**Background**
A central purchasing office supplies technical colleges and public workshops that make uniforms, upholster bus seats and cut gaskets. Much of this is still cut by hand. The office will tender for a computer-controlled flatbed knife cutting machine that takes cloth, leather, foam and gasket sheet from the roll. It expects to order 150 machines a year. This is a middle-priced product: cost counts, but so do ordinary spare parts that local staff can fit.

**Goals**
- Cutting area 1600 x 2500 mm; longer lengths advance without being laid out again by hand.
- Stock up to 20 mm thick, cut right through, including sharp inside corners.
- Travel at up to 1200 mm/s in both directions of the table.
- Return to a point within 0.2 mm.
- Carry cutting tools of up to 5 kg, with up to 200 N of drag in any direction.
- Hold limp and slippery stock flat over its whole area, not only at its edges.

**Constraints**
- Floor space no more than 3.8 x 2.5 m.
- Mass no more than 1300 kg, so that a small forklift can unload it.
- Work surface 800 mm above an uneven workshop floor, level with the existing spreading tables.
- Supply: three-phase 400 V, 16 A, and dry air at 6 bar. Noisy auxiliary plant may stand elsewhere.
- People lean on the sides with 300 N, and kneel beside the cutting surface with 800 N.
- Emergency stops to ISO 13850, within reach of every operating position. A hand that reaches toward the moving parts must stop the machine before they touch it.
- Indoor use with lint and dust, one or two shifts a day.

**Design reasoning**

**What has to move**

The area and the floor space settle the layout. If the table moved under a fixed bridge, it would need about twice the 2500 mm cut, over 5 m. A moving gantry over a fixed bed fits in 3450 mm. The axes are X along the bed, Y across it, Z for lift and C to turn the blade along its path.

For the knife I weigh a wheel against a straight blade. A 45 mm wheel sunk 20 mm deep overcuts each corner by about 22 mm, so inside corners rule it out. A plain drag knife pushes cloth ahead of it. I choose a narrow blade that oscillates 1.6 mm at 18,000 rpm. At 1200 mm/s it advances 4 mm a stroke.

**Holding the stock and feeding it**

Edge clamps leave cloth free in the middle, so air must hold it. The surface is a 4 mm porous felt over a vacuum table, and the blade may run into it. The felt is also an endless conveyor, which answers the need to advance long stock.

At its lowest the tip works 1 to 2.6 mm deep in the felt, which leaves 1.4 mm above the plate. The bed must therefore be level within about a millimetre over 3.1 m. A single steel top 20 mm thick would weigh 3.1 x 1.69 x 0.02 x 7850 = 820 kg. I use eight hollow trays, 774 x 844 x 40 mm, sand cast in A356 and milled on both faces. Each stands on four hollow M12 x 1 screws, which level it and are locked through the deck. Laser-cut plates 4 mm thick close the trays. Each tray has its own valve, and the blower stands apart on a 75 mm pipe.

A motor on an end roller could drive the felt, but it adds a drive that can slip against it. The gantry already measures X, so two air cylinders behind the beam press stock and felt together and the gantry draws them forward with the vacuum off. At 290 N each they press with 580 N, which also makes the felt drag on the plates. With a friction of 0.6 above the felt and 0.25 below it, they can pull 350 N against 145 N under the pads and 66 N for the felt's own 27 kg. Both frictions are assumed, and are to be tested.

**Frame and gantry**

The frame is welded mostly from 100 x 100 x 4 mm S235 tube, on six bought M24 levelling feet. Welding pulls it out of true, so the pads for rails and racks are milled afterwards, from 15 to 10 mm under the seats. That needs a portal mill that takes the whole frame.

The beam is an 80 x 100 mm extrusion in 6063 with 8 mm walls. A steel tube of equal stiffness would have walls under 3 mm, with only a few turns for the rail screws. Under 200 N at mid-span the beam bends between 0.04 mm with fixed ends and 0.17 mm with free ones (FL³/192EI and FL³/48EI, L = 1980, I = 2.8 million mm⁴). At 150 machines a year this is the only piece for which I pay for a die. Most of the other light-alloy pieces are milled, turned or sawn, and the covers are laser-cut and bent.

**Drives, sized with the head at the end of its travel**

*X.* Each side has a size 20 rail, a module 1.5 rack and a 750 W servo at 3:1. One motor with a cross shaft would twist over 2 m. Full speed needs 1200/84.8 x 3 x 60 = 2550 rpm of 3000. The axis is rated at 1000 N for both sides. With the tool 810 mm off centre and the pinions at 971 mm, the near side takes 92 % of the drag, 183 N of its 500. I estimate the moving mass, with rotors, at 100 kg. The near side then still accelerates at about 5.5 m/s².

*Y.* A rack would put the motor on the head. A toothed belt lets the 400 W servo stay on the beam, again at 3:1, with 100 mm of travel a turn. Full speed needs 2160 rpm. The rated force is 225 N, which leaves 25 N for friction at full drag; acceleration draws on the 675 N peak.

*Z.* A 200 W servo with a brake turns a ball screw of 4 mm lead, for 850 N and 200 mm/s at 3000 rpm. With 200 N at the tip, the lower miniature blocks carry 200 x 196/70/2 = 280 N each, against a rating of 2.8 kN.

*C.* A 100 W servo at 3:1 gives 0.9 N m and 600 rpm.

*Knife.* The motor and crank stand still while the barrel turns beneath them, so the motor lead never winds up. The 6 mm bar weighs about 41 g. At a throw of 0.8 mm it loads the crank with 0.041 x 0.0008 x 1885² = 117 N, 300 times a second. Hence the 7075 connecting rod, the hardened ball joint and the counterweight on the eccentric.

**Sides that people lean and kneel on**

The side covers are 3 mm steel. If 300 N near the top edge spreads over 400 mm, the lower bend sees 300 x 170/600 = 85 MPa. The deck strips are 4 mm thick on supports 385 mm apart. With 305 mm free, 800 N gives 176 MPa in a flat strip, leaving out the twist from a load near the edge. The rear end overhangs its last support by 102 mm, and there the same sum gives 235 MPa, the yield point of S235; only the strip's bent edge brings it lower. The strips are therefore of S355MC, which yields only at 355 MPa; thicker ones would narrow the 25 mm finger gap over the X belt guards.

**Cables, assembly and service**

Servo drives, supplies and safety relays sit in a closed, fan-cooled cabinet in the base. Its cover draws out once the right skirt is off. One cable carrier runs in the right side housing and another behind the beam. The 7 mm motor cables bend at about 50 mm in the first, seven times their diameter, so they must be a type made for that.

The frame is welded, milled and painted first. Then come the cabinet and vacuum pipes, the trays, the rollers and felt, the rails and X drives, the beam, the head and finally the covers. Dowels and diamond pins locate the beam and head, so they return to place after a repair. Servos, rails, rack, belts, bearings and cylinders are catalogue parts. A thumb screw frees the presser foot for access to the blade.

**Check against the brief**

- Cutting area: met. The axes travel 2520 and 1620 mm, 10 mm beyond the cut at each end.
- Long stock: the mechanism is there; slip under the clamps is to be tested.
- Thickness of 20 mm: met. The carriage and the raised feed pads clear 21 mm, and at the bottom of its stroke the blade's collar stays 21.4 mm above the felt. The blade is 31 mm long for this; one of 29 mm would bring the collar to 19.4 mm, where foam yields to it but firm sheet does not. The presser foot's slot lets it rise 26 mm, of which 20 mm stock takes 24.
- Inside corners: to be tested. The 6 mm blade turns on the spot, but at the top of 20 mm stock it cuts about 3 mm past its axis. The buyer must say whether that nick is acceptable.
- Speed of 1200 mm/s: met on both axes, at 2550 and 2160 of 3000 rpm.
- Repeatability of 0.2 mm: to be tested. The rack mesh has a nominal play of 0.08 mm, the Y belt stretches, and the beam may use up the rest at full drag, since 0.08 + 0.17 makes 0.25 mm. The mesh must then be set closer or the beam stiffened.
- Tool of 5 kg and 200 N: met by the guides, and by the drives in X (183 of 500 N a side) and Z (249 N and the slide's own weight, of 850 N). Not shown in Y: the friction of rails, belt and carrier must be worked out, and above 25 N the servo must be larger. The 0.63 mm blade can take such drag only along its width, never sideways, and is to be tested.
- Hold-down: eight zones cover the whole area; the grip on porous cloth is to be tested with the chosen blower.
- Floor space: met without the light curtains, 3.45 x 2.21 m over the side buttons; with them, still to be checked.
- Mass: met by estimate, 1000 to 1130 of 1300 kg without the blower and the parts still missing below; to be weighed.
- Surface height: met, 800 mm on levelling feet.
- Supply: met for the machine, with about 11 of 16 A a phase and 4 of 6 bar. The blower is left out, and the buyer must say what supply it has.
- Dust and two shifts: not shown. The racks lie open beside the slots and need covers or wipers, and the life of the knife's bearings and bushes is still to be worked out.
- Cost and repair: not shown; the machine is to be priced, and local staff are to try splicing the felt.
- Leaning: missed by my sums, and to be tested once changed. The side cover's load gathers at supporting arms only 40 mm wide, where the sheet over two of them sees 300 x 170/120 = 425 MPa. The arms need a continuous rail, with gaps for the cables and no higher than the arms, since the X servos pass 5 mm above. Its section, and its screws to the cover between the arms, are still to be worked out.
- Kneeling: to be tested. By my sum the deck strip reaches at most 235 of its 355 MPa, but that leaves out the twist, which must be worked out first.
- Emergency stops: met for reach. ISO 13850 also wants yellow behind the red buttons, where the collars are still grey. There are eight, on all four table corners and both ends of each gantry housing. The one at the front right stands on the console, beside start and pause; without it the nearest fixed one at the front would be 2 m away.
- Hand detection: missed at knife and beam. Two light barriers cross the table 41 mm above the felt, but the front one lies 45 mm behind the blade. A hand laid flat can pass under either and be struck by the beam, 22 mm above the felt, and the knife can reach a hand first. Light curtains that detect a hand, from the sides too, must replace both barriers, far enough from knife and beam for the machine to stop in time. The 2.5 m width leaves them at most 150 mm beside the gantry housings, which a hand crosses in 0.075 s at the 2 m/s of ISO 13855, so the stopping time must be measured first. The right gantry housing also comes within 70 mm of the console's stop button and can strike fingers laid over it, so the curtains must detect a hand there in time too.

Two more weak spots remain. The slots for the gantry's supports are open and 104 mm wide. A hand in them could be crushed, so they must be closed before and behind each support, by covers that follow its 2520 mm of travel and are still to be designed. The X buffers absorb 40 J each, and with the head at one end the near one would take about 41 J from full speed, so larger ones must be fitted, and that stop needs a trial.

The model that follows has no rail on the cover arms, no light curtains, no slot covers, no covers or wipers for the racks, no larger X buffers and no yellow behind the stop buttons yet, and must not be released without them.

design.py (build123d, millimetres) builds the pieces and their assembly, and ends with product, the parts list, where each made piece names the folder of its shop programs. Its other words: bodies: what moves as one, the first standing still; joins: how the copies of a body hold; joints: a tree, each at 0 in the pose drawn; stops: copies that meet at the end of a range; loops: pins that close a linkage; couples: gears, screws, belts and cables; followers: pushed along until they touch; springs: their two ends; cables: drawn only; order: each copy with the way it comes from, and how far; show: about six seconds of the product at work; along: threaded on before the wire is fixed; yearly: how many are made in a year; spec: the ratings, loads, sizes and flows of such a product; drives: what moves each axis; tools: tool points with their payload. Part 1 of 6:

FILE: design.py
"""CNC flatbed knife cutter, 1600 x 2500, with a felt conveyor, a vacuum table and an oscillating tangential knife."""

import math
from contextlib import contextmanager
from itertools import pairwise, product as combinations

from build123d import *


X, Y, Z = Vector(1, 0, 0), Vector(0, 1, 0), Vector(0, 0, 1)  # to the front, to the control side, up
ORIGIN = [Vector(0, 0, 0)]
SIDES = (1, -1)  # right, left
HAND = {1: "Right", -1: "Left"}


def both(size, about=0):
    return (about - size, about + size)


def row(count, pitch, about=0):
    return tuple(about + (k - (count - 1) / 2) * pitch for k in range(count))


def grid(*axes):
    """Every point of the given x, y and z values."""
    return [Vector(*p) for p in combinations(*[a if isinstance(a, tuple) else (a,) for a in axes])]


def circle_of(count, d, z, start=45, x=0, y=0):
    return [Vector(x, y, z) + (X * (d / 2)).rotate(Axis.Z, start + 360 * k / count) for k in range(count)]


def shifted(points, by):
    return [p + by for p in points]


def rectangle(u, v, r=0):
    return [(u[0], v[0], r), (u[1], v[0], r), (u[1], v[1], r), (u[0], v[1], r)]


def centres(pitch, teeth, small, large):
    """Distance between the two pulleys of a toothed belt."""
    free, step = pitch * (teeth - (small + large) / 2), pitch * (large - small) / math.tau
    distance = free / 2
    for _ in range(30):
        slope = math.asin(step / distance)
        distance = (free / 2 - slope * step) / math.cos(slope)
    return distance


# ---- Threads and fits
PITCH = {3: 0.5, 4: 0.7, 5: 0.8, 6: 1, 8: 1.25, 10: 1.5, 12: 1.75, 24: 3}
CLEAR = {3: 3.4, 4: 4.5, 5: 5.5, 6: 6.6, 8: 9, 10: 11, 12: 14}
COUNTERBORE, SINK = {3: 6, 4: 8, 5: 10, 6: 11}, {3: 5, 4: 4.5, 5: 5.5, 6: 6.5}
RACK_SINK, SHOE_SINK, CARRIAGE_SINK, CASE_SINK = 7, 9, 7, 39  # counterbores that suit a stock screw's length
WASHER_T = 1.6  # ISO 7089 M6 and M8, under screws that sit in slots
TIGHT, SLIP, LEAD_IN = 0.008, 0.04, 0.5  # on a bearing or a dowel, off a spigot, on the mouth of a seat
DIAMOND_TIGHT, DIAMOND_PLAY, DIAMOND_LAND = 0.025, 0.02, 0.25  # on a diamond pin's shank (s6), off its head, and its lands in diameters: they take up 0.04 in the distance to the round dowel
BEARINGS = {"6002": (15, 20.4, 32, 9), "6804": (20, 23.8, 32, 7), "698": (8, 11.5, 19, 6), "625": (5, 8.5, 16, 5), "3202": (15, 21, 35, 15.9),
            "6808": (40, 44.4, 52, 7), "7000": (10, 15.1, 26, 8)}  # bore, over the inner ring, outside, width
SEATS = {number: round(sizes[2] - 0.015, 3) for number, sizes in BEARINGS.items()}  # bored N7 in aluminium, still tight when warm
# Profile rails: width, height, waist, hole, counterbore, its depth; blocks: height, gap, width, length, holes along and across, thread, its depth
RAILS = {20: (20, 17.5, 14.6, 6, 9.5, 8.5), 15: (15, 15, 11, 4.5, 7.5, 5.3), 12: (12, 8, 10, 3.5, 6, 4.5)}
BLOCKS = {20: (30, 4.6, 44, 77.5, 36, 32, 5, 6), 15: (28, 4.3, 34, 61.4, 26, 26, 4, 5), 12: (13, 3, 27, 34.7, 15, 20, 3, 3.5)}
# Servos by watts: flange, pilot, bolt circle, screw, shaft, its length, key, body length
SERVOS = {750: (80, 70, 90, 6, 19, 35, 6, 112), 400: (60, 50, 70, 5, 14, 28, 5, 88), 200: (60, 50, 70, 5, 14, 30, 5, 110), 100: (40, 30, 46, 4, 8, 25, 0, 70)}
SERVO_FLANGE = 8
# Toothed belts: pitch, teeth, driving pulley, driven pulley
X_STAGE, Y_STAGE, Z_STAGE, C_STAGE = (5, 90, 24, 72), (5, 160, 18, 54), (3, 80, 30, 30), (3, 90, 20, 60)
BELT_PLAY, C_BELT_PLAY = 4, 3  # how far a motor slides to tension its belt
# Pulleys with a set screw: bore, the shaft's radius under the screw, and the hub's diameter, start and end
HUBS = {"X motor pulley": (19, 9.5, 32, 7, 15), "Y motor pulley": (14, 7, 24, 18, 26), "Z motor pulley": (14, 7, 24, 7, 15),
        "Z screw pulley": (8, 3.5, 18, 40, 48), "C motor pulley": (8, 3.5, 17, 9, 16)}
HTD = {5: (0.57, 1.17, 2.16, 3.2), 3: (0.38, 0.82, 1.28, 1.9)}  # pitch line to land and to back, groove depth and width

# ---- Table
LENGTH, WIDTH, TABLE_Z = 3450, 2200, 800
END_X, SIDE_Y = LENGTH / 2, WIDTH / 2
LEG_X, LEG_Y = (-1490, -70, 1350), 905
FOOT_D, FOOT_PLATE, FOOT_PLATE_T, FOOT_PLATE_Z = 140, 140, 15, 93
TUBE, TUBE_WALL, TUBE_R = 100, 4, 8  # welded frame
FRAME_L, FRAME_TOP, LOWER_TOP = 3080, 692, 268
LEG_Z = FOOT_PLATE_Z + FOOT_PLATE_T
CROSS_X, CROSS_L = row(5, 710, LEG_X[1]), 2 * LEG_Y - TUBE
FRAME_Y = LEG_Y + TUBE / 2
BEARER_W, BEARER_H, BEARER_Y, TRAY_PAD_T, TRAY_GAP = 80, 50, (-800, 0, 800), 8, 2
TRAY_L, TRAY_W, TRAY_H, TRAY_FLOOR, TRAY_RIM, TRAY_RIB = 774, 844, 40, 6, 11, 6  # eight vacuum zones
TRAY_X, TRAY_Y, TRAY_Z = row(4, TRAY_L + 1), (TRAY_W + 1) / 2, FRAME_TOP + BEARER_H + TRAY_PAD_T + TRAY_GAP
TRAY_BOLT_X, TRAY_BOLT_Y, TRAY_PORT_X = 300, 400, 60
TRAY_BOLTS = grid(both(TRAY_BOLT_X), both(TRAY_BOLT_Y), 0)
JACK_D, JACK_L, JACK_WAY = 12, 18, 11  # hollow M12 x 1 screws level each tray, and are turned and locked through the deck
DECK_T, SUCTION_D, SUCTION_PITCH = 4, 4, 56
DECK_SCREWS, TRAY_RIB_Y = grid(both(TRAY_L / 2 - 10), both(TRAY_W / 2 - 10), 0), row(4, 3 * SUCTION_PITCH)
HOSE_D, HOSE_BORE, HOSE_R, HOSE_Z, BARB_D, BARB_L, BARB_FLANGE = 50, 44, 60, 555, 44.4, 25, 4
HOSE_SWEEP = {1: 160, -1: HOSE_R}  # the bend under the tray: wide on the right hoses, so that no spare length bows down to the felt
HANGER_Y, HANGER_L, HANGER_THREAD = BEARER_Y[:2], 100, (30, 47)  # the right hoses cross the felt's lower run in clamps, on M8 studs under two bearers
MAIN_D, MAIN_WALL, MAIN_Y, MAIN_X = 75, 3.5, -650, (-1670, 1440)  # PVC pipe 75 to the blower
MAIN_Z, VALVE_L, STRAP_SPAN = LOWER_TOP + MAIN_D / 2, 135, 56
ZONES = [(x + side * TRAY_PORT_X, side) for x in TRAY_X for side in SIDES]
HANGER_X = tuple(x for x, side in ZONES if side > 0)

# ---- Conveyor
FELT_W, FELT_T = 1680, 4
ROLLER_X, ROLLER_D, ROLLER_WALL, ROLLER_L, ROLLER_SHAFT = 1635, 120, 3, 1690, 25
ROLLER_Z = TABLE_Z - FELT_T - ROLLER_D / 2
RETURN_D, RETURN_Z = 50, 525
RETURN_HEIGHTS = (RETURN_Z, RETURN_Z - RETURN_D - FELT_T, RETURN_Z)  # the middle roller carries the lower run
ROLLER_PLATE_Y, ROLLER_PLATE_T, UCFL_BOLTS, UCFL_L = 875, 12, 99, 130  # UCFL205
TAKE_UP = (-10, 20)  # each end roller's way in and out, 1.6 % of the felt in all; the front one is set at splicing, the rear one tensions and tracks
TAKE_UP_X, TAKE_UP_L, TAKE_UP_T, TAKE_UP_TOP = -102, 50, 20, 51  # from the roller's axis
TAKE_UP_BOLTS = grid(TAKE_UP_X - sum(TAKE_UP) / 2, 0, both(10))
TAKE_UP_PIN, JACK_PIN, KEEPER_PIN, ROLLER_PLATE_TOP = (10, 30), Vector(-62, 0, 26), Vector(-118, 0, 41.5), 36

# ---- X axis
X_RANGE = (-1140, 1380)  # the cut of 2500, and 10 more to each buffer
OVERRUN = 16  # the most that a buffer gives under an axis that runs in at full speed
PAD_W, PAD_BAR, PAD_T, PAD_RIB, PAD_Y = 80, 15, 10, 3, 915  # PAD_T is left under the milled seats
PAD_TOP = FRAME_TOP + PAD_T
GANTRY_X, BEAM_Z = -185, 822
X_RAIL_L, X_RAIL_X, X_RAIL_Y, X_RAIL_HOLES = 2810, GANTRY_X + sum(X_RANGE) / 2, 900, row(47, 60)
MODULE, PINION_TEETH, BACKLASH = 1.5, 18, 0.08
PINION_R, RACK_PITCH = MODULE * PINION_TEETH / 2, math.pi * MODULE
RACK, RACK_TEETH, RACK_Y, RACK_HOLE_Y, RACK_HOLES = 20, 544, 957.5, -10.5, row(21, 125)  # RACK_Y is the pitch line
PINION_X, PINION_Y = -195, RACK_Y + PINION_R
RACK_X = GANTRY_X + PINION_X + 25 * RACK_PITCH
SEAT_X, SEAT_CORNER, PAD_JOINT, PAD_GAP = both(X_RAIL_L / 2 + 12, X_RAIL_X), 10.5, X_RAIL_X + 90, 2
PAD_SPANS = {-1: (-FRAME_L / 2, PAD_JOINT - PAD_GAP / 2), 1: (PAD_JOINT + PAD_GAP / 2, FRAME_L / 2)}  # each pad in two lengths, within the portal's travel
# Cuts in a pad, as x, y and floor: the rib between rail and rack, the rail's seat, the rack's seat
PAD_CUTS = [(SEAT_X, (-PAD_W / 2 - 1, PAD_W / 2 + 11), PAD_T + PAD_RIB), (SEAT_X, (-PAD_W / 2 - 1, X_RAIL_Y + RAILS[20][0] / 2 - PAD_Y), PAD_T),
            (both(FRAME_L / 2 + 12), (RACK_Y + MODULE - RACK - PAD_Y, PAD_W / 2 + 11), PAD_T)]
STOP_T, STOP_W, STOP_H, STOP_Y, STOP_Z = 12, 28, 45, 890, 35
STOP_FOOT_W, STOP_TOE_H, STOP_FOOT_H = 44, 6, 22  # the end stop's foot spreads outward
BUFFER_D, BUFFER_H, SENSOR_L, Y_SENSOR_L = 25, 40, 30, 45
X_SENSOR_X, X_SENSOR_W, X_SENSOR_H, X_SENSOR_SCREWS = (-6, 34), 10, 25, grid((12, 27), 0, 0)  # from the middle of its face, which the shoe passes over
X_SENSOR_Y, X_SENSOR_LEAD = 929, 8  # it trips so far before the buffer is met
X_CARRIER_W, X_CARRIER_R, X_CARRIER_Y = 46, 45, 1071
CARRIER_H, CARRIER_LINK, CARRIER_FLOOR, CARRIER_END_L = 25, 32, 3, 40


def carrier_run(travel):
    """The whole links of a straight run that rolls away by half the travel, and still reaches into its end bracket."""
    return CARRIER_LINK * math.ceil((abs(travel) / 2 + OVERRUN + CARRIER_END_L) / CARRIER_LINK)


# ---- Housings and skirts
COVER_T, SKIN_T, COVER_R, SKIN_R = 3, 1.5, 6, 6  # sheets that are leant on, other sheets, and the outside radii of their long bends
EDGE_BREAK = 0.3  # on cut edges that a hand meets
HOUSING_Z, HOUSING_Y, DECK_Y = 600, 862, 848
SLOT_X, SLOT_Y = (-1555, 1360), (978, 1082)
BLUE_X, STRIP_END = 1305, 1425
NOSE_Z, NOSE_X, NOSE_R, TAIL_R = 672, 1565, 27, 27
JOG, JOG_X = 42, 1345  # the left front housing steps inward
COVER_X, STRIP_X = (SLOT_X[0] + BLUE_X) / 2, (SLOT_X[0] + STRIP_END) / 2
COVER_HOLES, STRIP_POSTS, NOSE_ARMS, NOSE_POST = row(9, 330), row(8, 385), (1400, 1500), 1415
COVER_SCREWS = grid(-1300, SIDE_Y, (685, 777))
ARM_Y, ARM_L, ARM_T, POST_Y, FLAT_T, FLAT_W, BRACKET_T = 1038, 91, 10, 868, 12, 40, 5
STRIP_T, ANGLE_L, ANGLE_LEG, ANGLE_T = 4, 80, 40, 6  # the deck strip is knelt on, and lies on angles that reach out over the rail
ANGLE_Y, ANGLE_Z = POST_Y + FLAT_T / 2, TABLE_Z - STRIP_T
POST_SCREWS, ANGLE_SCREWS = grid(both(10), 0, -18), grid(both(25), 14, 0)  # from an angle's corner
STRIP_SCREWS = [p + Vector(x, ANGLE_Y, TABLE_Z) for x in STRIP_POSTS for p in ANGLE_SCREWS]
NOSE_SCREW = ANGLE_SCREWS[1] + Vector(NOSE_POST, ANGLE_Y, TABLE_Z)
SKIRT_Y, SKIRT_Z, FRONT_X, REAR_X, CORNER_R = 1030, (160, 598), 1565, -1615, 85
NOTCH_Y, NOTCH_Z, FRONT_LEDGE, REAR_LEDGE = 860, 535, 130, 68
SKIRT_SCREW_X, SKIRT_SCREW_Z = 20, (180, 577)
REAR_BAND_SCREWS, FRONT_BAND_SCREWS = grid(LEG_X[0] + SKIRT_SCREW_X, SKIRT_Y, (315, 485)), grid(LEG_X[2] + SKIRT_SCREW_X, SKIRT_Y, (345, 385))
TRIM, TRIM_Z, WING_Z, STRIPE_H, UPPER_Z = 15, (192, 565), 495, 93, 377
TRIM_X = 1405  # a seam parts the folded stripes from the rolled corners
UPPER_STRIPE = [(LEG_X[0], UPPER_Z), (243, UPPER_Z), (315, 422), (TRIM_X, 422), (TRIM_X, TRIM_Z[1]), (277, TRIM_Z[1]), (122, UPPER_Z + STRIPE_H), (LEG_X[0], UPPER_Z + STRIPE_H)]
LOWER_STRIPE = [(LEG_X[0], TRIM_Z[0]), (TRIM_X, TRIM_Z[0]), (TRIM_X, 335), (447, 335), (392, TRIM_Z[0] + STRIPE_H), (LEG_X[0], TRIM_Z[0] + STRIPE_H)]
BADGE = [(-665, TRIM_Z[0], 25), (360, TRIM_Z[0], 25), (685, WING_Z, 25), (-340, WING_Z, 25)]
WING_Y = 935
WINGS = {1: [(WING_Y, TRIM_Z[0]), (WING_Y, WING_Z), (885, WING_Z), (560, TRIM_Z[0], 25)], -1: [(WING_Y, TRIM_Z[0]), (WING_Y, WING_Z), (545, WING_Z, 25), (870, TRIM_Z[0])]}
UPPER_STUDS = [(-1380, 424), (-500, 424), (420, 494), (1250, 494)]  # weld studs behind the trims
LOWER_STUDS = [(-1380, 238), (-500, 238), (420, 238), (1250, 264)]
BADGE_STUDS = [(-480, 250), (320, 250), (500, 440), (-300, 440)]
WING_STUDS = {1: [(720, 250), (895, 420)], -1: [(700, 440), (895, 300)]}
TAIL_STUDS, TAIL_END_Y, STUD_FLANGE = (770, 900), 740, 1.5
DIAL_Z, GAUGE_X, REGULATOR_X, SWITCH_X, PORT_X = 378, (850, 655), (760, 565), 462, 378
FRONT_SOCKETS = grid(FRONT_X, (-885, -925), 562)
INLET_Z, MAINS_Y, AIR_Y, ETHERNET_Y = 330, 620, 540, 460  # rear face
SCREEN_AT, SCREEN_SCREWS = Vector(1622, 992, TABLE_Z), grid(both(69), both(80), 0)
CONSOLE_BUTTONS, SIDE_BUTTONS = grid(1478, (950, 1012), TABLE_Z), grid(row(3, 48, 1587), SIDE_Y, 714)
FRONT_STOP, CONSOLE_STOP, REAR_STOP_X = Vector(1494, 1010, TABLE_Z), Vector(1478, 1074, TABLE_Z), -1685
TAIL_Y = (HOUSING_Y + SIDE_Y - COVER_T) / 2

# ---- Electrical cabinet: length, width, height and places of each unit
PANEL_X, PANEL_Y, PANEL_T, PANEL_SCREW_Y = (-100, 1380), (330, 830), 2, (380, 780)
PANEL_Z = LOWER_TOP + PANEL_T
CLINCH = {3: (4.2, 6.3, 1.5), 4: (5.4, 7.9, 2)}  # self-clinching nuts: hole, outside, height
UNITS = {"X servo drive": (170, 55, 160, [(150, 770), (150, 700)]), "Small servo drive": (170, 42, 150, [(150, 635), (150, 580), (150, 525)]),
         "Knife driver": (120, 70, 35, [(150, 440)]), "Controller": (220, 140, 40, [(450, 440)]), "24 V supply": (200, 98, 38, [(760, 420)]),
         "48 V supply": (200, 98, 38, [(760, 550)]), "Clamp valve": (110, 22, 36, [(760, 770)]), "Safety relay": (160, 45, 115, [(1030, 730)]),
         "Contactor": (80, 45, 86, [(1030, 640), (1160, 640)]), "Mains filter": (110, 60, 45, [(1030, 520)]), "Barrier relay": (100, 23, 115, [(1030, 785)]),
         "Terminal strip": (160, 42, 40, [(1150, 400)])}
UNIT_EAR, UNIT_BASE = 7, 2
VALVE_BOARD, VALVE_BOARD_AT, VALVE_BOARD_HOLES = (130, 60), Vector(450, 650, PANEL_Z), grid((-60, 0, 60), both(25), 0)
HEAD_BOARD, HEAD_BOARD_HOLES = (70, 44), grid(both(31), both(18), 0)
VALVE_BOARD_PLUGS = [(-42, 21), (28, 21), *[(x, -17) for x in row(10, 11.5)]]  # supply, controller, then clamp valve, brake and eight zones
HEAD_BOARD_PLUGS = [(0, 14), *[(x, -14) for x in row(4, 13)]]  # controller, then Z sensor, Y sensor, pointer and index sensor
BOARD_T, BOARD_LIFT = 1.6, 8
EARTH_AT, FRAME_EARTH, SKIRT_EARTH = Vector(1160, 480, PANEL_Z), Vector(LEG_X[2] + 30, 250, LOWER_TOP), Vector(600, SKIRT_Y - SKIN_T, 465)
CABINET_X, CABINET_TOP, CABINET_LIP, CABINET_RIM = (-10, 1290), 462, 340, 24  # its cover draws out toward the right skirt
CABINET_Y, CABINET_HALF = sum(PANEL_Y) / 2, (PANEL_Y[1] - PANEL_Y[0]) / 2 - PANEL_T
# In an end wall, from the middle of its outer face
WALL_FLOOR_SCREWS, WALL_SIDE_SCREWS = grid(-14, both(200), PANEL_Z), grid(-14, CABINET_HALF, (360, 435))
FAN_AT, FAN_CUT, FAN_FRAME, FAN_SCREWS = Vector(0, 0, 366), 125, 150, grid(both(69), both(69), 0)
WALL_ENTRIES, LIP_ENTRY = grid(0, both(160), 385), Vector(560, PANEL_Y[1], 304)
ENTRY_CUT, ENTRY_HOLES, MAINS_ENTRY = (112, 36), grid(row(6, 14, -10), both(7.5), 0), Vector(43, 0, 0)
REAR_EARTH = Vector(REAR_X + SKIN_T, MAINS_Y + 130, INLET_Z)
BREAKER_AT, BREAKER_BOX, BREAKER_SCREWS = Vector(REAR_X, MAINS_Y, 440), (80, 100, 75), grid(both(30), both(58), 0)

# ---- Gantry, from the middle of the beam's underside
BEAM_W, BEAM_H, BEAM_L, BEAM_WALL, BEAM_GUSSET, BEAM_R = 80, 100, 2110, 8, 16, 1
FACE_X, BEAM_Y = BEAM_W / 2, BEAM_L / 2
SHOE_L, SHOE_T, SHOE_Y, SHOE_Z, X_BLOCK_X = 260, 20, (877, 1092), PAD_TOP + BLOCKS[20][0] - BEAM_Z, both(90)
SHOE_TOP = SHOE_Z + SHOE_T
REBATE_X, REBATE_Y, REBATE_Z = 58, 938, SHOE_Z + 8  # under the shoe's ends, for the drive plate
X_BLOCK_SCREWS = [p for x in X_BLOCK_X for p in grid(both(18, x), both(16, X_RAIL_Y), SHOE_TOP)]
SUPPORT_L, SUPPORT_Y, RISER_Y, RISER_D, DOWEL_D, DOWEL_L = 100, 990, 1020, 36, 8, 16
SUPPORT_SCREWS, SUPPORT_DOWELS = grid(both(32), (998, 1028), 0), grid(both(31), 1013, 0)
SHOE_DOWEL_DEPTH = 9  # blind, so that the pins are shut in under the support
X_CARRIER_END, CARRIER_END_SCREWS = Vector(105, X_CARRIER_Y, REBATE_Z), grid(both(12), 0, 0)
X_CARRIER_RUNS = (carrier_run(X_RANGE[0]), carrier_run(X_RANGE[1]))  # fixed, moving
X_CARRIER_BEND = GANTRY_X + X_CARRIER_END.X - CARRIER_END_L / 2 + X_CARRIER_RUNS[1]
DRIVE_X, DRIVE_Y, DRIVE_T, DRIVE_SCREWS, X_MOTOR_ANGLE = both(135), (-30, 76), 10, grid((80, 120), (-15, 60), 0), 160  # from the pinion
MESH_PLAY, X_PULLEY_Z = 3, (16, 33)
X_GUARD_X, X_GUARD_Y, X_GUARD_SCREWS = -36, -62, grid(both(35), DRIVE_Y[1], DRIVE_T / 2)
FINGER_GAP = 25  # ISO 13854, between the belt guard and the sheets that it passes under
X_GUARD_TOP = ANGLE_Z - FINGER_GAP - (BEAM_Z + REBATE_Z - DRIVE_T)
X_MOTOR = (X * centres(*X_STAGE)).rotate(Axis.Z, X_MOTOR_ANGLE)
HOUSING_SCREWS = circle_of(4, 53, 0)
Y_TRAVEL, HEAD_Y = 1620, -35  # the cut of 1600, and 10 more to each buffer
Y_RANGE = both(Y_TRAVEL / 2, -HEAD_Y)
Y_RAIL_L, Y_RAIL_Z, Y_RAIL_HOLES, Y_BLOCK_Y = 1790, (18, 82), row(30, 60), both(40)
LEDGE_W, LEDGE_H = 3, 2  # what is left of the extrusion's two lands once the rails' seats are milled
Y_BUFFERS, Y_FLAGS = grid(FACE_X, both(Y_RAIL_L / 2 + 8), Y_RAIL_Z), grid(FACE_X, both(Y_TRAVEL / 2 - 4), BEAM_H / 2)
Y_BUFFER_H, Y_SENSOR = 18, Vector(FACE_X + 6.5, 0, BEAM_H / 2)
HEAD_BUFFER_D, HEAD_BUFFER_H = 20, 25  # between the rails, on blocks behind the carriage plate; they meet like blocks on the beam
Y_STOP_L, Y_STOP_W, Y_STOP_H, Y_STOP_SCREWS, HEAD_STOP_Y = 24, 28, 22, grid(0, both(7.5), 0), 28
BEAM_STOP_Y = Y_TRAVEL / 2 + HEAD_STOP_Y + Y_STOP_L + HEAD_BUFFER_H
Y_BELT_X, Y_BELT_Z, Y_BELT_W, Y_PULLEY_Y, Y_PULLEY_TEETH = -11, 126, 15, 1005, 20
Y_PULLEY_R = Y_PULLEY_TEETH * 5 / math.tau
Y_MOTOR_ANGLE = 254  # from the countershaft
Y_MOTOR = Vector(Y_BELT_X, Y_PULLEY_Y, BEAM_H) + (X * centres(*Y_STAGE)).rotate(Axis.Z, Y_MOTOR_ANGLE)
Y_HOUSING_SCREWS = circle_of(2, 50, 0, 90)
Y_PLATE_T, Y_PLATE_X, Y_PLATE_Y, Y_COVER_LIFT = 4, -160, (655, 1050), 35
Y_PLATE_SCREWS = grid(-31, (670, 760, 930), BEAM_H)
Y_COVER_POSTS = [Vector(x, y, BEAM_H + Y_PLATE_T) for x, y in ((-145, 675), (-145, 1030), (-95, 860))]
Y_VENT, Y_VENT_SIZE = Vector(-62, 710, BEAM_H + Y_PLATE_T + Y_COVER_LIFT), (6, 54)
IDLER_BASE_T, IDLER_SCREWS, IDLER_CAP_SCREWS = 16, grid((0, 20), -32, 0), grid(31, both(30, -Y_PULLEY_Y), BEAM_H)
GUARD_X, GUARD_L, GUARD_TOP, GUARD_SCREWS = 14, 1880, 137, grid(31, row(5, 460), BEAM_H)
GUARD_PLAY = 2  # the middle screw locates the guard, and the others stand in slots
CHAIN_TRAY_X, CHAIN_TRAY_Y, CHAIN_TRAY_Z, CHAIN_TRAY_SCREWS = -165, (-960, 340), 4, grid(-FACE_X, row(7, 200, -320), 28)
Y_CARRIER_W, Y_CARRIER_R, Y_CARRIER_X, Y_CARRIER_END_Y = 65, 70, -127, -15
Y_CARRIER_RUNS = (carrier_run(Y_RANGE[1]), carrier_run(Y_RANGE[0]))  # fixed, moving
Y_CARRIER_BEND = HEAD_Y + Y_CARRIER_END_Y + CARRIER_END_L / 2 - Y_CARRIER_RUNS[1]
CYLINDER_SIZE, GUIDE_D, GUIDE_RODS, YOKE_Z = (48, 112, 62.5), 20, grid(0, both(39), 0), (-22, -10)  # guided cylinder, bore 32, from the middle of its underside
CYLINDER_SCREWS = grid(CYLINDER_SIZE[0] / 2, both(21), (19, 43))
CYLINDER_PORTS, REED_LEADS, FITTING_L = grid((-11, -1), CYLINDER_SIZE[1] / 2, (10, 52)), grid(both(2, -6), CYLINDER_SIZE[1] / 2, 30), 14
CLAMP_X, CLAMP_Y, CLAMP_Z = -FACE_X - CYLINDER_SIZE[0] / 2, 420, 29  # between the beam and the carrier's lane
CLAMP_PAD, CLAMP_STROKE = (44, 110, 8), 25  # the pads meet the felt with 4 of their stroke left
OUTLET_D, BEAM_OUTLETS, BEAM_EARTH = 30, grid(-FACE_X, (140 - CLAMP_Y, 250, 140 + CLAMP_Y, 600), 58), Vector(-FACE_X, 680, 64)  # cable ways
POD_X, POD_Z, POD_PLATE_T, POD_DEPTH, POD_FACE_T = (-307, 193), (10, 111), 8, 35, 2
POD_Y = BEAM_Y + POD_PLATE_T + POD_DEPTH
POD_POSTS, BEAM_END_SCREWS = grid(both(160, sum(POD_X) / 2), 0, both(30, sum(POD_Z) / 2)), grid(both(31), 0, (9, 91))
POD_DEVICE_Y, POD_STOP_Z, POD_EYE_Z = 1079, 83, 37
BARRIER_X, BARRIER_Z, LENS_D = both(237, sum(POD_X) / 2), 19, 7  # two light barriers cross the table, ahead of the beam and behind it
BARRIER_BODY, BARRIER_DEPTH, BARRIER_H, BARRIER_SCREWS = (-25, 6), 20, 11, (-10, -20)  # from the lens toward the housing's end

# ---- Head, in the gantry's x and z, and from the head's middle in y
HEAD_W = 166
CARRIAGE_X, CARRIAGE_T, BRIDGE_Z, BRIDGE_T = FACE_X + BLOCKS[15][0], 15, 144, 10
BRIDGE_TOP, CHEEK_X, CHEEK_L, CHEEK_T = BRIDGE_Z + BRIDGE_T, CARRIAGE_X + CARRIAGE_T, 40, 15
CHEEK_Y, CHEEK_SCREW_Z, CHEEK_OWN_Z = (HEAD_W - CHEEK_T) / 2, (40, 122), 81
PIN_D, PIN_L, CHEEK_PIN_Z = 4, 12, both(26, CHEEK_OWN_Z)  # dowels, half in each piece
PLATE_PIN_Z = CHEEK_PIN_Z[1]  # one pin in each cheek locates the head plate
PLATE_X, PLATE_T, PLATE_H, PLATE_R = CHEEK_X + CHEEK_L, 12, 320, 3
PLATE_FACE = PLATE_X + PLATE_T
Y_BLOCK_SCREWS = [p for y in Y_BLOCK_Y for z in Y_RAIL_Z for p in grid(CHEEK_X, both(13, y), both(13, z))]
BRIDGE_SCREWS = grid(CARRIAGE_X + CARRIAGE_T / 2, row(3, 60), BRIDGE_Z)
JAW_X, JAW_T = Y_BELT_X - Y_PULLEY_R - HTD[5][1], 12  # belt clamp
JAW_Z = Y_BELT_Z - Y_BELT_W / 2  # flush with the belt's edge, to pass over the motor's belt
JAW_SCREWS, GRIP_SCREWS = grid(JAW_X - JAW_T / 2, both(8), BRIDGE_Z), grid(JAW_X - JAW_T, both(22), 138)
Z_RANGE, Z_LEAD = (-47, 12), 4  # at the bottom the tip works 1 to 2.6 deep in the felt
Z_RAIL_L, Z_RAIL_Y, Z_RAIL_Z, Z_RAIL_HOLES, Z_BLOCK_Z = 175, both(50), 167, row(7, 25), (150, 220)
Z_SEAT_X, Z_SEAT_W = PLATE_FACE - 1, 14  # each rail lies against the inner wall of a groove
Z_SEATS = grid(Z_SEAT_X, both(Z_RAIL_Y[1] + (Z_SEAT_W - RAILS[12][0]) / 2), Z_RAIL_Z)
SLIDE_X, SLIDE_T, SLIDE_W, SLIDE_TOP = Z_SEAT_X + BLOCKS[12][0], 10, 132, 240
SLIDE_FACE = SLIDE_X + SLIDE_T
Z_BLOCK_SCREWS = [p for y in Z_RAIL_Y for z in Z_BLOCK_Z for p in grid(SLIDE_FACE, both(10, y), both(7.5, z))]
SCREW_X, NUT_Z, NUT_BLOCK_H, Z_PLATE_T, Z_MOTOR_T = 100, 230, 30, 20, 8
NUT_SCREWS, NUT_BLOCK_SCREWS = circle_of(4, 32, 0), grid(SLIDE_X, both(12), NUT_Z - NUT_BLOCK_H / 2)
Z_MOTOR = Vector(SCREW_X - centres(*Z_STAGE), 0, PLATE_H + Z_PLATE_T - Z_MOTOR_T)
Z_PLATE_SCREWS, Z_PLATE_PINS = grid(PLATE_X + PLATE_T / 2, row(3, 28), PLATE_H), grid(PLATE_X + PLATE_T / 2, both(14), PLATE_H)
Z_SENSOR, HEAD_WAY, HEAD_WAY_D = Vector(PLATE_X, -31, 250), Vector(PLATE_X, 58, 292), 26
HEAD_WAYS = grid(PLATE_X, both(HEAD_WAY.Y), HEAD_WAY.Z)
HEAD_BOARD_AT = Vector(28, -56, BRIDGE_TOP)
HOOD_X, HOOD_Y, HOOD_Z, HOOD_NOTCH_Z, HOOD_RECESS, HOOD_RECESS_Y = (-45, 202), 85, (140, 378), 206, 10, 22
HOOD_FRONT = [(HOOD_X[1], -HOOD_RECESS_Y - HOOD_RECESS), (HOOD_X[1] - HOOD_RECESS, -HOOD_RECESS_Y), (HOOD_X[1] - HOOD_RECESS, HOOD_RECESS_Y), (HOOD_X[1], HOOD_RECESS_Y + HOOD_RECESS)]
HOOD_CHANNEL = [(20, HOOD_Z[1]), (11, HOOD_Z[1] - 5), (-11, HOOD_Z[1] - 5), (-20, HOOD_Z[1])]
HOOD_SCREWS, TOOL_SOCKET = grid((-22, 45), 0, BRIDGE_Z + BRIDGE_T / 2), Vector(85, -HOOD_Y, 311)
TOW_Y, TOW_Z, TOW_SCREWS = (-35, 75), 202, grid(-22, (-22, 62), BRIDGE_TOP)
TOW_WAY, TOW_WAY_SIZE, Y_CARRIER_END = Vector(HOOD_X[0] + 5, 41, 179), (26, 26), Vector(Y_CARRIER_X, Y_CARRIER_END_Y, TOW_Z)

# ---- Holder and tool, from the tool's axis at the holder's underside
TOOL_AT = Vector(225, 0, 78)
HOLDER_W, HOLDER_H, HOLDER_BACK = 66, 66, SLIDE_FACE - TOOL_AT.X
HOLDER_SCREWS, HOLDER_PINS = grid(HOLDER_BACK, both(20), (12, 44)), grid(HOLDER_BACK, both(25), 28)
C_MOTOR_ANGLE, C_PLATE_Z, C_PLATE_T = 129, 89, 8
C_MOTOR = (X * centres(*C_STAGE)).rotate(Axis.Z, C_MOTOR_ANGLE) + Z * (C_PLATE_Z + C_PLATE_T)
C_MOTOR_SCREWS = shifted(circle_of(2, SERVOS[100][2], 0, -45), C_MOTOR)
C_PLATE_SCREWS = grid(HOLDER_BACK, (27, 39), C_PLATE_Z + C_PLATE_T / 2)
INDEX_Z, STAY_AT, STAY_L = 33, Vector(-42, -20, HOLDER_H), 60  # lifted by 5, the tool's fork is free to swing clear of the hood
POINTER_AT, POINTER_SCREWS = Vector(-46, -50, 46), grid(HOLDER_BACK, -50, both(6, 46))
SLEEVE_BORE, SLEEVE_TOP, SLEEVE_THREAD, DRIVE_PIN_Z = 32, 100, 81, 97  # M40 x 1.5 from SLEEVE_THREAD up
DRIVE_PIN_MOUTH, DRIVE_PIN_DEPTH = Vector(0, SLEEVE_BORE / 2, DRIVE_PIN_Z), SLEEVE_BORE - 3
NOSE_D, NOSE_END, SPRING_Z, PRESSER_SCREW_Z, PRESSER_TRAVEL, TIP_Z = 22, -22, (-8, 30), -16, 26, -54
BUSH_L, UPPER_BUSH_Z = 12, 118
NOSE_SEAT_Z = NOSE_END + 2 * BUSH_L  # two bushes end to end take the blade's drag
SOLE_Z, SOLE_BORE = TIP_Z - 3, 15  # the raised foot hides the tip over its whole stroke
SPRING_D, SPRING_WIRE = 27, 1.2
FORK_T, SWIVEL_Z, CASE_Z, CASE_TOP, CASE_X, CASE_W = 3, 112, 150, 213, (-16, 22), 46
CRANK_Z, THROW, ROD_L, BAR_D, BAR_Z = 190, 0.8, 28, 6, (-30, 154)  # stroke 1.6
BALL_Z, CUP_D, CUP_H, ROD_T = CRANK_Z + THROW - ROD_L, 9, 6, 8
CASE_ROOM, CASE_DEPTH, CASE_SLOT = rectangle(both(13.5), (158, 204), 5.5), 30, 11  # the slot in its floor passes over the bar
FORK_SCREWS, CASE_SCREWS = circle_of(3, 40, SWIVEL_Z, 25), grid(both(9), both(18), CASE_Z)
LID_SCREWS = grid(CASE_X[0], both(10), (154, 208.5))
KNIFE_MOTOR_SCREWS = circle_of(2, 19, 0)
BLADE_T, BLADE_SLIT, BLADE_SEAT = 0.63, 0.7, NOSE_END - 1  # slit and shank stay below the bushes
COLLAR_D, COLLAR_BORE, COLLAR_Z = 12, 6.05, (BAR_Z[0], NOSE_END - 1)
BLADE_SCREW_Z, BLADE_SCREW_HOLE, STAY_HOLE = sum(COLLAR_Z) / 2, 3.2, 6.05

# ---- Turned pieces: radius and height round the half section
ROLLER_DISC = [(12.55, -10), (56.9, -10), (56.9, 0), (70, 0), (70, 6), (12.55, 6)]
JOURNAL_R, SEAT_R = (15 + TIGHT) / 2, (32 - TIGHT) / 2  # 6002 bearings, k5 and N7
X_BEARING_Z, Y_HOUSING_TOP, SPACER_L = -5, 4, 10
SPACER_TOP = Y_HOUSING_TOP - BEARINGS["3202"][3]  # the countershaft runs in a 3202 under its pulleys and a 6002 at its foot
SPACER_Z = SPACER_TOP - SPACER_L
Y_BEARING_Z = SPACER_Z - BEARINGS["6002"][3]
X_BEARING_TOP, X_HOUSING_D, X_HOUSING_TOP, BORE_CLIP_GROOVE = X_BEARING_Z + BEARINGS["3202"][3], 44, 14, (37, 1.6)  # DIN 472 35 x 1.5
BEARING_SPACER = [(7.6, 0), (9.5, 0), (9.5, SPACER_L), (7.6, SPACER_L)]
PINION_BLANK = [(0, -28), (PINION_R + MODULE, -28), (PINION_R + MODULE, -8), (9.5, -8), (9.5, X_BEARING_Z), (JOURNAL_R, X_BEARING_Z), (JOURNAL_R, 10.4), (7.49, X_BEARING_TOP), (7.49, 33.5), (0, 33.5)]
COUNTERSHAFT = [(0, Y_BEARING_Z - 3), (9.5, Y_BEARING_Z - 3), (9.5, Y_BEARING_Z), (JOURNAL_R, Y_BEARING_Z), (JOURNAL_R, Y_HOUSING_TOP), (7.49, Y_HOUSING_TOP + LEAD_IN), (7.49, 34), (0, 34)]
X_HOUSING = [(15.5, -6.5), ((X_HOUSING_D - SLIP) / 2, -6.5), ((X_HOUSING_D - SLIP) / 2, DRIVE_T), (32, DRIVE_T), (32, X_HOUSING_TOP), (SEATS["3202"] / 2, X_HOUSING_TOP),
             (SEATS["3202"] / 2, X_BEARING_Z), (15.5, X_BEARING_Z)]
Y_HOUSING = [(SEAT_R, Y_BEARING_Z), (19.9, Y_BEARING_Z), (19.9, 0), (31, 0), (31, Y_HOUSING_TOP), (SEATS["3202"] / 2, Y_HOUSING_TOP),
             (SEATS["3202"] / 2, SPACER_TOP), (15.5, SPACER_TOP), (14, SPACER_TOP - 1.5), (14, SPACER_Z), (SEAT_R, SPACER_Z)]
SLEEVE = [(SLEEVE_BORE / 2, -4), (22, -4), (22, 0), (20, 0), (20, SLEEVE_TOP), (SLEEVE_BORE / 2, SLEEVE_TOP)]
LOCK_RING = [(20, 92), (24, 92), (24, 107), (12.5, 107), (12.5, 104), (19.2, 104), (19.2, 101), (20, 101)]
BARREL = [(6, NOSE_END), (NOSE_D / 2 - SLIP, NOSE_END), (NOSE_D / 2 - SLIP, SPRING_Z[1]), ((SLEEVE_BORE - SLIP) / 2, SPRING_Z[1]), ((SLEEVE_BORE - SLIP) / 2, SLEEVE_TOP), (18.5, SLEEVE_TOP),
          (18.5, 104), (11.5, 104), (11.5, SWIVEL_Z), (10 + TIGHT / 2, SWIVEL_Z), (10 + TIGHT / 2, 130), (6, 130), (6, UPPER_BUSH_Z), (4.5, UPPER_BUSH_Z), (4.5, NOSE_SEAT_Z), (6, NOSE_SEAT_Z)]
CIRCLIP_Z, CIRCLIP_GROOVE = 126, (19, 1.3)  # DIN 471 20 x 1.2
PRELOAD = 0.1  # a shim between the swivel's inner rings, whose outer rings the fork clamps together
SWIVEL = [(SEAT_R, SWIVEL_Z), (24, SWIVEL_Z), (24, CASE_Z), (14.5, CASE_Z), (14.5, CIRCLIP_Z), (SEAT_R, CIRCLIP_Z)]
PRESSER = [(SOLE_BORE / 2, SOLE_Z), (22, SOLE_Z), (25, SOLE_Z + 2), (25, SOLE_Z + 5), (14, SOLE_Z + 5), (14, SPRING_Z[0]), (NOSE_D / 2, SPRING_Z[0]),
           (NOSE_D / 2, SOLE_Z + 4), (SOLE_BORE / 2, SOLE_Z + 4)]
KNIFE_BAR = [(0, BAR_Z[0]), (BAR_D / 2, BAR_Z[0]), (BAR_D / 2, BAR_Z[1]), (0, BAR_Z[1])]
KNIFE_SHAFT_D, ECCENTRIC_BORE, ECCENTRIC_Z = 5, 12, (3, -3, -5, -10)  # top of the crank pin, then the feet of pin, shoulder and counterweight
WEIGHT_R, WEIGHT_FLAT, ECCENTRIC_SCREW_Z, TAIL_BEARING_Z = 12, 6, -12, 5  # the flat balances the big end and half of the bar
# Slots along a shaft: width, distance between the end centres, middle of the floor
X_KEYWAY, Y_KEYWAY = (5, 15, Vector(4.5, 0, 22)), (5, 15, Vector(4.5, 0, 18))  # DIN 6885 key 5 x 5 x 20
SLEEVE_KEYWAY, SLEEVE_NOTCH = (4, 6, Vector(0, 17.5, 74)), (3.05, 8, Vector(0, 15.5, DRIVE_PIN_Z + 3.5))  # DIN 6885 key 4 x 4 x 10; the tool's drive pin
BAR_SLOT, PRESSER_SLOT = (3.05, 2 * THROW + 1.4, Vector(0, -3.5, DRIVE_PIN_Z + THROW)), (6.1, PRESSER_TRAVEL, Vector(-10, 0, PRESSER_SCREW_Z - PRESSER_TRAVEL / 2))
ECCENTRIC_BLANK = [(0, -19), (5.5, -19), (5.5, ECCENTRIC_Z[3]), (WEIGHT_R, ECCENTRIC_Z[3]), (WEIGHT_R, ECCENTRIC_Z[2]), (6, ECCENTRIC_Z[2]), (6, ECCENTRIC_Z[0]),
                   (2.5, ECCENTRIC_Z[0]), (2.5, 10), (0, 10)]


# ======== Features ========

LOW = (Align.CENTER, Align.CENTER, Align.MIN)
CUT = Mode.SUBTRACT


def at(point, way=Z, x_dir=None):
    return Plane(origin=point, x_dir=x_dir, z_dir=way).location


def level(z):
    return Plane.XY.offset(z)


def flank(y):
    """Sketch plane in x and z."""
    return Plane.XZ.offset(-y)


def across(x):
    """Sketch plane in y and z."""
    return Plane.YZ.offset(x)


def outline(plane, corners):
    """A polygon; a corner's third number is its radius."""
    with BuildSketch(plane) as sketch:
        Polygon(*[tuple(c[:2]) for c in corners], align=None)
        for u, v, *r in corners:
            if any(r):
                fillet(sketch.vertices().sort_by_distance((u, v, 0))[0], r[0])
    return sketch.sketch


def prism(plane, corners, reach, mode=Mode.ADD):
    extrude(outline(plane, corners), reach.length, dir=reach.normalized(), mode=mode)


def block(x, y, z, mode=Mode.ADD):
    with Locations(Vector(sum(x) / 2, sum(y) / 2, sum(z) / 2)):
        Box(*[abs(b - a) for a, b in (x, y, z)], mode=mode)


def boss(d, points, way, length, mode=Mode.ADD):
    with Locations(*[at(p, way) for p in points]):
        Cylinder(d / 2, length, align=LOW, mode=mode)


def disc(d, z0, z1, mode=Mode.ADD):
    boss(d, [Z * z0], Z, z1 - z0, mode)


def hexagon(flats, z0, z1, mode=Mode.ADD):
    prism(level(z0), [(p.X, p.Y) for p in circle_of(6, flats / math.cos(math.pi / 6), 0, 0)], Z * (z1 - z0), mode)


def holes(d, points, way, depth):
    boss(d, points, way, depth, CUT)


def tapped(m, points, way, depth):
    """Blind threads, with the tap drill two pitches deeper."""
    holes(m, points, way, depth)
    holes(round(m - PITCH[m], 1), points, way, depth + 2 * PITCH[m])


def reamed(d, points, way, depth):
    """Blind dowel holes, with the drill 1 deeper."""
    holes(d, points, way, depth)
    holes(d - 0.2, points, way, depth + 1)


def counterbored(m, points, way, thickness, sink=None):
    holes(CLEAR[m], points, way, thickness)
    holes(COUNTERBORE[m], points, way, sink or SINK[m])


def cone(wide, narrow, points, way):
    with Locations(*[at(p, way) for p in points]):
        Cone(wide / 2, narrow / 2, (wide - narrow) / 2, align=LOW, mode=CUT)


def countersunk(m, points, way, thickness):
    holes(CLEAR[m], points, way, thickness)
    cone(2.24 * m, CLEAR[m], points, way)  # ISO 10642


def seat(d, point, way, depth):
    holes(d, [point], way, depth)
    cone(d + 2 * LEAD_IN, d, [point], way)


def slots(d, play, points, way, along, depth, mode=CUT):
    for point in points:
        with BuildSketch(Plane(point, along, way)) as sketch:
            SlotCenterToCenter(play, d)
        extrude(sketch.sketch, depth, mode=mode)


def shaft_slot(width, play, floor, out):
    slots(width, play, [floor], out, Z, 10)


def broken(profile, edge=LEAD_IN):
    """A turned profile with its square outer corners chamfered."""
    points, out = [Vector(*p) for p in profile], []
    for a, b, c in zip(points[-1:] + points, points, points[1:] + points):
        u, v = (b - a).normalized(), (c - b).normalized()
        square = u.cross(v).Z > 0.99 and b.X > 0 and min((b - a).length, (c - b).length) > 2 * edge
        out += [b - u * edge, b + v * edge] if square else [b]
    return [(p.X, p.Y) for p in out]


def turned(profile, edge=LEAD_IN, mode=Mode.ADD):
    revolve(outline(Plane.XZ, broken(profile, edge) if edge else profile), Axis.Z, mode=mode)


def beside(point, before, after, gap_before, gap_after):
    """Where two edges meet once each is moved to its left."""
    return point + (after * gap_before - before * gap_after) / before.cross(after).Z


def folded(plane, path, t, reach):
    """Sheet that lies to the left of the path; a corner's third number is its outside radius, otherwise 2 t."""
    points = [Vector(*p[:2]) for p in path]
    ways = [(b - a).normalized() for a, b in pairwise(points)]
    near, far = [(points[0], 0)], [(points[0] + Z.cross(ways[0]) * t, 0)]
    for corner, point, (u, v) in zip(path[1:], points[1:], pairwise(ways)):
        outside, left = (corner[2] if len(corner) > 2 else 2 * t), u.cross(v).Z > 0
        near.append((point, outside if left else outside - t))
        far.append((beside(point, u, v, t, t), outside - t if left else outside))
    ends = [(points[-1], 0), (points[-1] + Z.cross(ways[-1]) * t, 0)]
    prism(plane, [(p.X, p.Y, r) for p, r in near + ends + far[::-1]], reach)


def flange(start, reach, out, down, depth, t, r):
    """A square bend and its leg, on the edge of a sheet's outer face."""
    with BuildSketch(Plane(start, out, out.cross(down))) as section:
        with Locations((0, r)):
            Circle(r)
            Circle(r - t, mode=CUT)
        Rectangle(r, r, align=(Align.MIN, Align.MIN), mode=Mode.INTERSECT)
        with Locations((r - t, r)):
            Rectangle(t, depth - r, align=(Align.MIN, Align.MIN))
    extrude(section.sketch, reach.length, dir=reach.normalized())


def pan(plane, corners, down, depth, t, bare=(), r=SKIN_R):
    """A face, anticlockwise, with each straight edge folded back except the bare ones."""
    count, points = len(corners), [Vector(*c[:2]) for c in corners]
    ways = [(b - a).normalized() for a, b in pairwise(points + points[:1])]
    gaps = [0 if k in bare else r for k in range(count)]
    inner = [beside(points[k], ways[k - 1], ways[k], gaps[k - 1], gaps[k]) for k in range(count)]
    prism(plane, [(p.X, p.Y, *c[2:]) for p, c in zip(inner, corners)], down * t)
    clear = []
    for k, corner in enumerate(corners):
        half_turn = math.tan(math.radians(ways[k - 1].get_angle(ways[k])) / 2)
        hollow = ways[k - 1].cross(ways[k]).Z < 0
        clear.append((depth if hollow else sum(corner[2:])) * half_turn + (0.5 if gaps[k - 1] and gaps[k] and not hollow else 2 * t))
    for k in set(range(count)) - set(bare):
        ends = inner[k] + ways[k] * clear[k], inner[(k + 1) % count] - ways[k] * clear[(k + 1) % count]
        a, b = map(plane.from_local_coords, ends)
        flange(a, b - a, (b - a).normalized().cross(plane.z_dir), down, depth, t, r)


def break_edges(sheet, size, square_y=()):
    """Chamfers the cut edges on both sides of a folded sheet, but for round holes, the short edges in reliefs and the ends at square_y"""
    if not size:
        return
    neighbours, cut = {}, []
    for face in sheet.faces():
        for edge in face.edges():
            neighbours.setdefault(edge, []).append(face)
    sides = list(sheet.faces().sort_by(SortBy.AREA)[-2:])
    for face in sides:
        for edge in face.edges():
            other = next(f for f in neighbours[edge] if f != face)
            if other.normal_at(edge @ 0.5).dot(face.normal_at(edge @ 0.5)) < 0.99:
                cut.append(edge)
            elif other not in sides:
                sides.append(other)
    chamfer([edge for edge in cut if not edge.is_closed and edge.length > 10 and round(edge.center().Y, 1) not in square_y], size)


def box_tube(w, h, plane, reach):
    prism(plane, rectangle(both(w / 2), both(h / 2), TUBE_R), reach)
    prism(plane, rectangle(both(w / 2 - TUBE_WALL), both(h / 2 - TUBE_WALL), TUBE_R - TUBE_WALL), reach, CUT)


def tube(outside, bore, z0, z1):
    with BuildPart() as part:
        disc(outside, z0, z1)
        disc(bore, z0, z1, CUT)
    return part.part


def other_hand(part):
    return mirror(part, Plane.XZ)


# ======== Frame ========

def make_side_beam():
    with BuildPart() as beam:
        box_tube(TUBE, TUBE, across(-FRAME_L / 2), X * FRAME_L)
    return beam.part


def make_leg():
    with BuildPart() as leg:
        box_tube(TUBE, TUBE, level(0), Z * (FRAME_TOP - TUBE - LEG_Z))
        holes(CLEAR[10], shifted(grid(0, -TUBE / 2, RETURN_HEIGHTS[:2]), -Z * LEG_Z), Y, TUBE_WALL)  # return roller's screw
        holes(20, shifted(grid(0, TUBE / 2, RETURN_HEIGHTS[:2]), -Z * LEG_Z), -Y, TUBE_WALL)  # way in for it and its key
    return leg.part


def make_lower_rail():
    length = LEG_X[1] - LEG_X[0] - TUBE
    with BuildPart() as rail:
        box_tube(TUBE, TUBE, across(-length / 2), X * length)
        holes(6.6, grid(0, 0, -TUBE / 2), Z, TUBE_WALL)  # vent
    return rail.part


def make_cross_member():
    with BuildPart() as member:
        box_tube(TUBE, TUBE, flank(-CROSS_L / 2), Y * CROSS_L)
        holes(6.6, grid(0, 0, -TUBE / 2), Z, TUBE_WALL)  # vent
    return member.part


def make_lower_cross_member():
    with BuildPart() as member:
        box_tube(TUBE, TUBE, flank(-CROSS_L / 2), Y * CROSS_L)
        holes(4, grid(0, PANEL_SCREW_Y + both(STRAP_SPAN, MAIN_Y), TUBE / 2), -Z, TUBE_WALL)
    return member.part


def make_bearer():
    with BuildPart() as bearer:
        box_tube(BEARER_W, BEARER_H, across(-FRAME_L / 2), X * FRAME_L)
    return bearer.part


def make_tray_pad():
    with BuildPart() as pad:  # the trays' levelling screws stand on these
        Box(FLAT_W, BEARER_W - 2 * TUBE_R, TRAY_PAD_T, align=LOW)
        holes(6, grid(0, both(TRAY_Y - TRAY_BOLT_Y), 0), Z, TRAY_PAD_T)
    return pad.part

def make_foot_plate():
    with BuildPart() as plate:
        prism(level(0), rectangle(both(FOOT_PLATE / 2), both(FOOT_PLATE / 2), 8), Z * FOOT_PLATE_T)
        holes(24, ORIGIN, Z, FOOT_PLATE_T)
    return plate.part


def shoe_end(end):
    """Where the shoe's leading face stands at an end of the travel."""
    return GANTRY_X + X_RANGE[end > 0] + end * SHOE_L / 2


def rail_pad(end):
    """The rear or front length of the right pad. All four are milled and tapped on the welded frame; rail and rack lie against the rib."""
    sensor = [Vector(shoe_end(end) + end * (p.X - X_SENSOR_LEAD), X_SENSOR_Y - PAD_Y, PAD_T + PAD_RIB) for p in X_SENSOR_SCREWS]
    screws = shifted(grid(X_RAIL_HOLES, X_RAIL_Y - PAD_Y, PAD_T), X * X_RAIL_X) + shifted(grid(RACK_HOLES, RACK_Y + RACK_HOLE_Y - PAD_Y, PAD_T), X * RACK_X)
    with BuildPart() as pad:
        block(PAD_SPANS[end], both(PAD_W / 2), (0, PAD_BAR))
        for x, y, floor in PAD_CUTS:
            prism(level(floor), rectangle(x, y, SEAT_CORNER), Z * PAD_BAR, CUT)
        holes(5, [p for p in screws if end * (p.X - PAD_JOINT) > 0], -Z, PAD_T)
        tapped(3, sensor, -Z, 7)
    return pad.part


def make_rail_pad():
    return rail_pad(-1)


def make_front_rail_pad():
    return rail_pad(1)


def make_left_rail_pad():
    return other_hand(rail_pad(-1))


def make_left_front_rail_pad():
    return other_hand(rail_pad(1))


def make_end_stop():
    inner, outer = both(STOP_W / 2)
    toe = inner + STOP_FOOT_W
    with BuildPart() as stop:
        prism(across(-STOP_T / 2), [(inner, 0), (toe, 0), (toe, STOP_TOE_H), (outer, STOP_FOOT_H), (outer, STOP_H, 4), (inner, STOP_H, 4)], X * STOP_T)
        holes(6, grid(-STOP_T / 2, 0, STOP_Z), X, STOP_T)  # buffer
    return stop.part


def make_deck_post():
    corner = Vector(0, FLAT_T / 2, ANGLE_Z - FRAME_TOP)
    with BuildPart() as post:
        Box(FLAT_W, FLAT_T, corner.Z - ANGLE_T, align=LOW)
        holes(6, shifted(POST_SCREWS, corner), -Y, FLAT_T)
    return post.part


def make_deck_angle():
    with BuildPart() as angle:  # drawn lying on its top
        block(both(ANGLE_L / 2), (0, ANGLE_LEG), (0, ANGLE_T))
        block(both(ANGLE_L / 2), (0, ANGLE_T), (0, ANGLE_LEG))
        holes(CLEAR[6], [-p for p in POST_SCREWS], Y, ANGLE_T)
        holes(5, ANGLE_SCREWS, Z, ANGLE_T)
    return angle.part


def make_cover_arm():
    with BuildPart() as arm:
        block(both(FLAT_W / 2), (0, ARM_L), (0, ARM_T))
        holes(5, [Y * (ARM_Y - FRAME_Y)], Z, ARM_T)
    return arm.part


def make_skirt_bracket(edge=EDGE_BREAK):
    reach, low, high = SKIRT_Y - SKIN_T - FRAME_Y, SKIRT_SCREW_Z[0] - 14, SKIRT_SCREW_Z[1] + 14
    with BuildPart() as bracket:
        folded(across(-35), [(0, low), (reach, low), (reach, high), (0, high)], BRACKET_T, X * 70)
        holes(5, grid(both(SKIRT_SCREW_X), reach, (*SKIRT_SCREW_Z, *(p.Z for p in REAR_BAND_SCREWS + FRONT_BAND_SCREWS))), -Y, BRACKET_T)
        holes(20, grid(0, reach, RETURN_HEIGHTS[:2]), -Y, BRACKET_T)  # way in for the return roller's screw
        break_edges(bracket, edge)
    return bracket.part


def make_take_up_block():
    face, jack = -Y * TAKE_UP_T / 2, Vector(TAKE_UP_X + TAKE_UP_L / 2, 0, JACK_PIN.Z)
    with BuildPart() as ear:
        block(both(TAKE_UP_L / 2, TAKE_UP_X), both(TAKE_UP_T / 2), (FRAME_TOP + PAD_BAR - ROLLER_Z, TAKE_UP_TOP))
        slots(CLEAR[8], TAKE_UP[1] - TAKE_UP[0], shifted(TAKE_UP_BOLTS, face + X * sum(TAKE_UP) / 2), Y, X, TAKE_UP_T)
        holes(8, [jack], -X, TAKE_UP_L)
        holes(CLEAR[8], [jack], -X, 30)
        holes(TAKE_UP_PIN[0], [KEEPER_PIN + face], Y, TAKE_UP_T)  # its pin holds the plate's tail down while the bolts are slack
    return ear.part
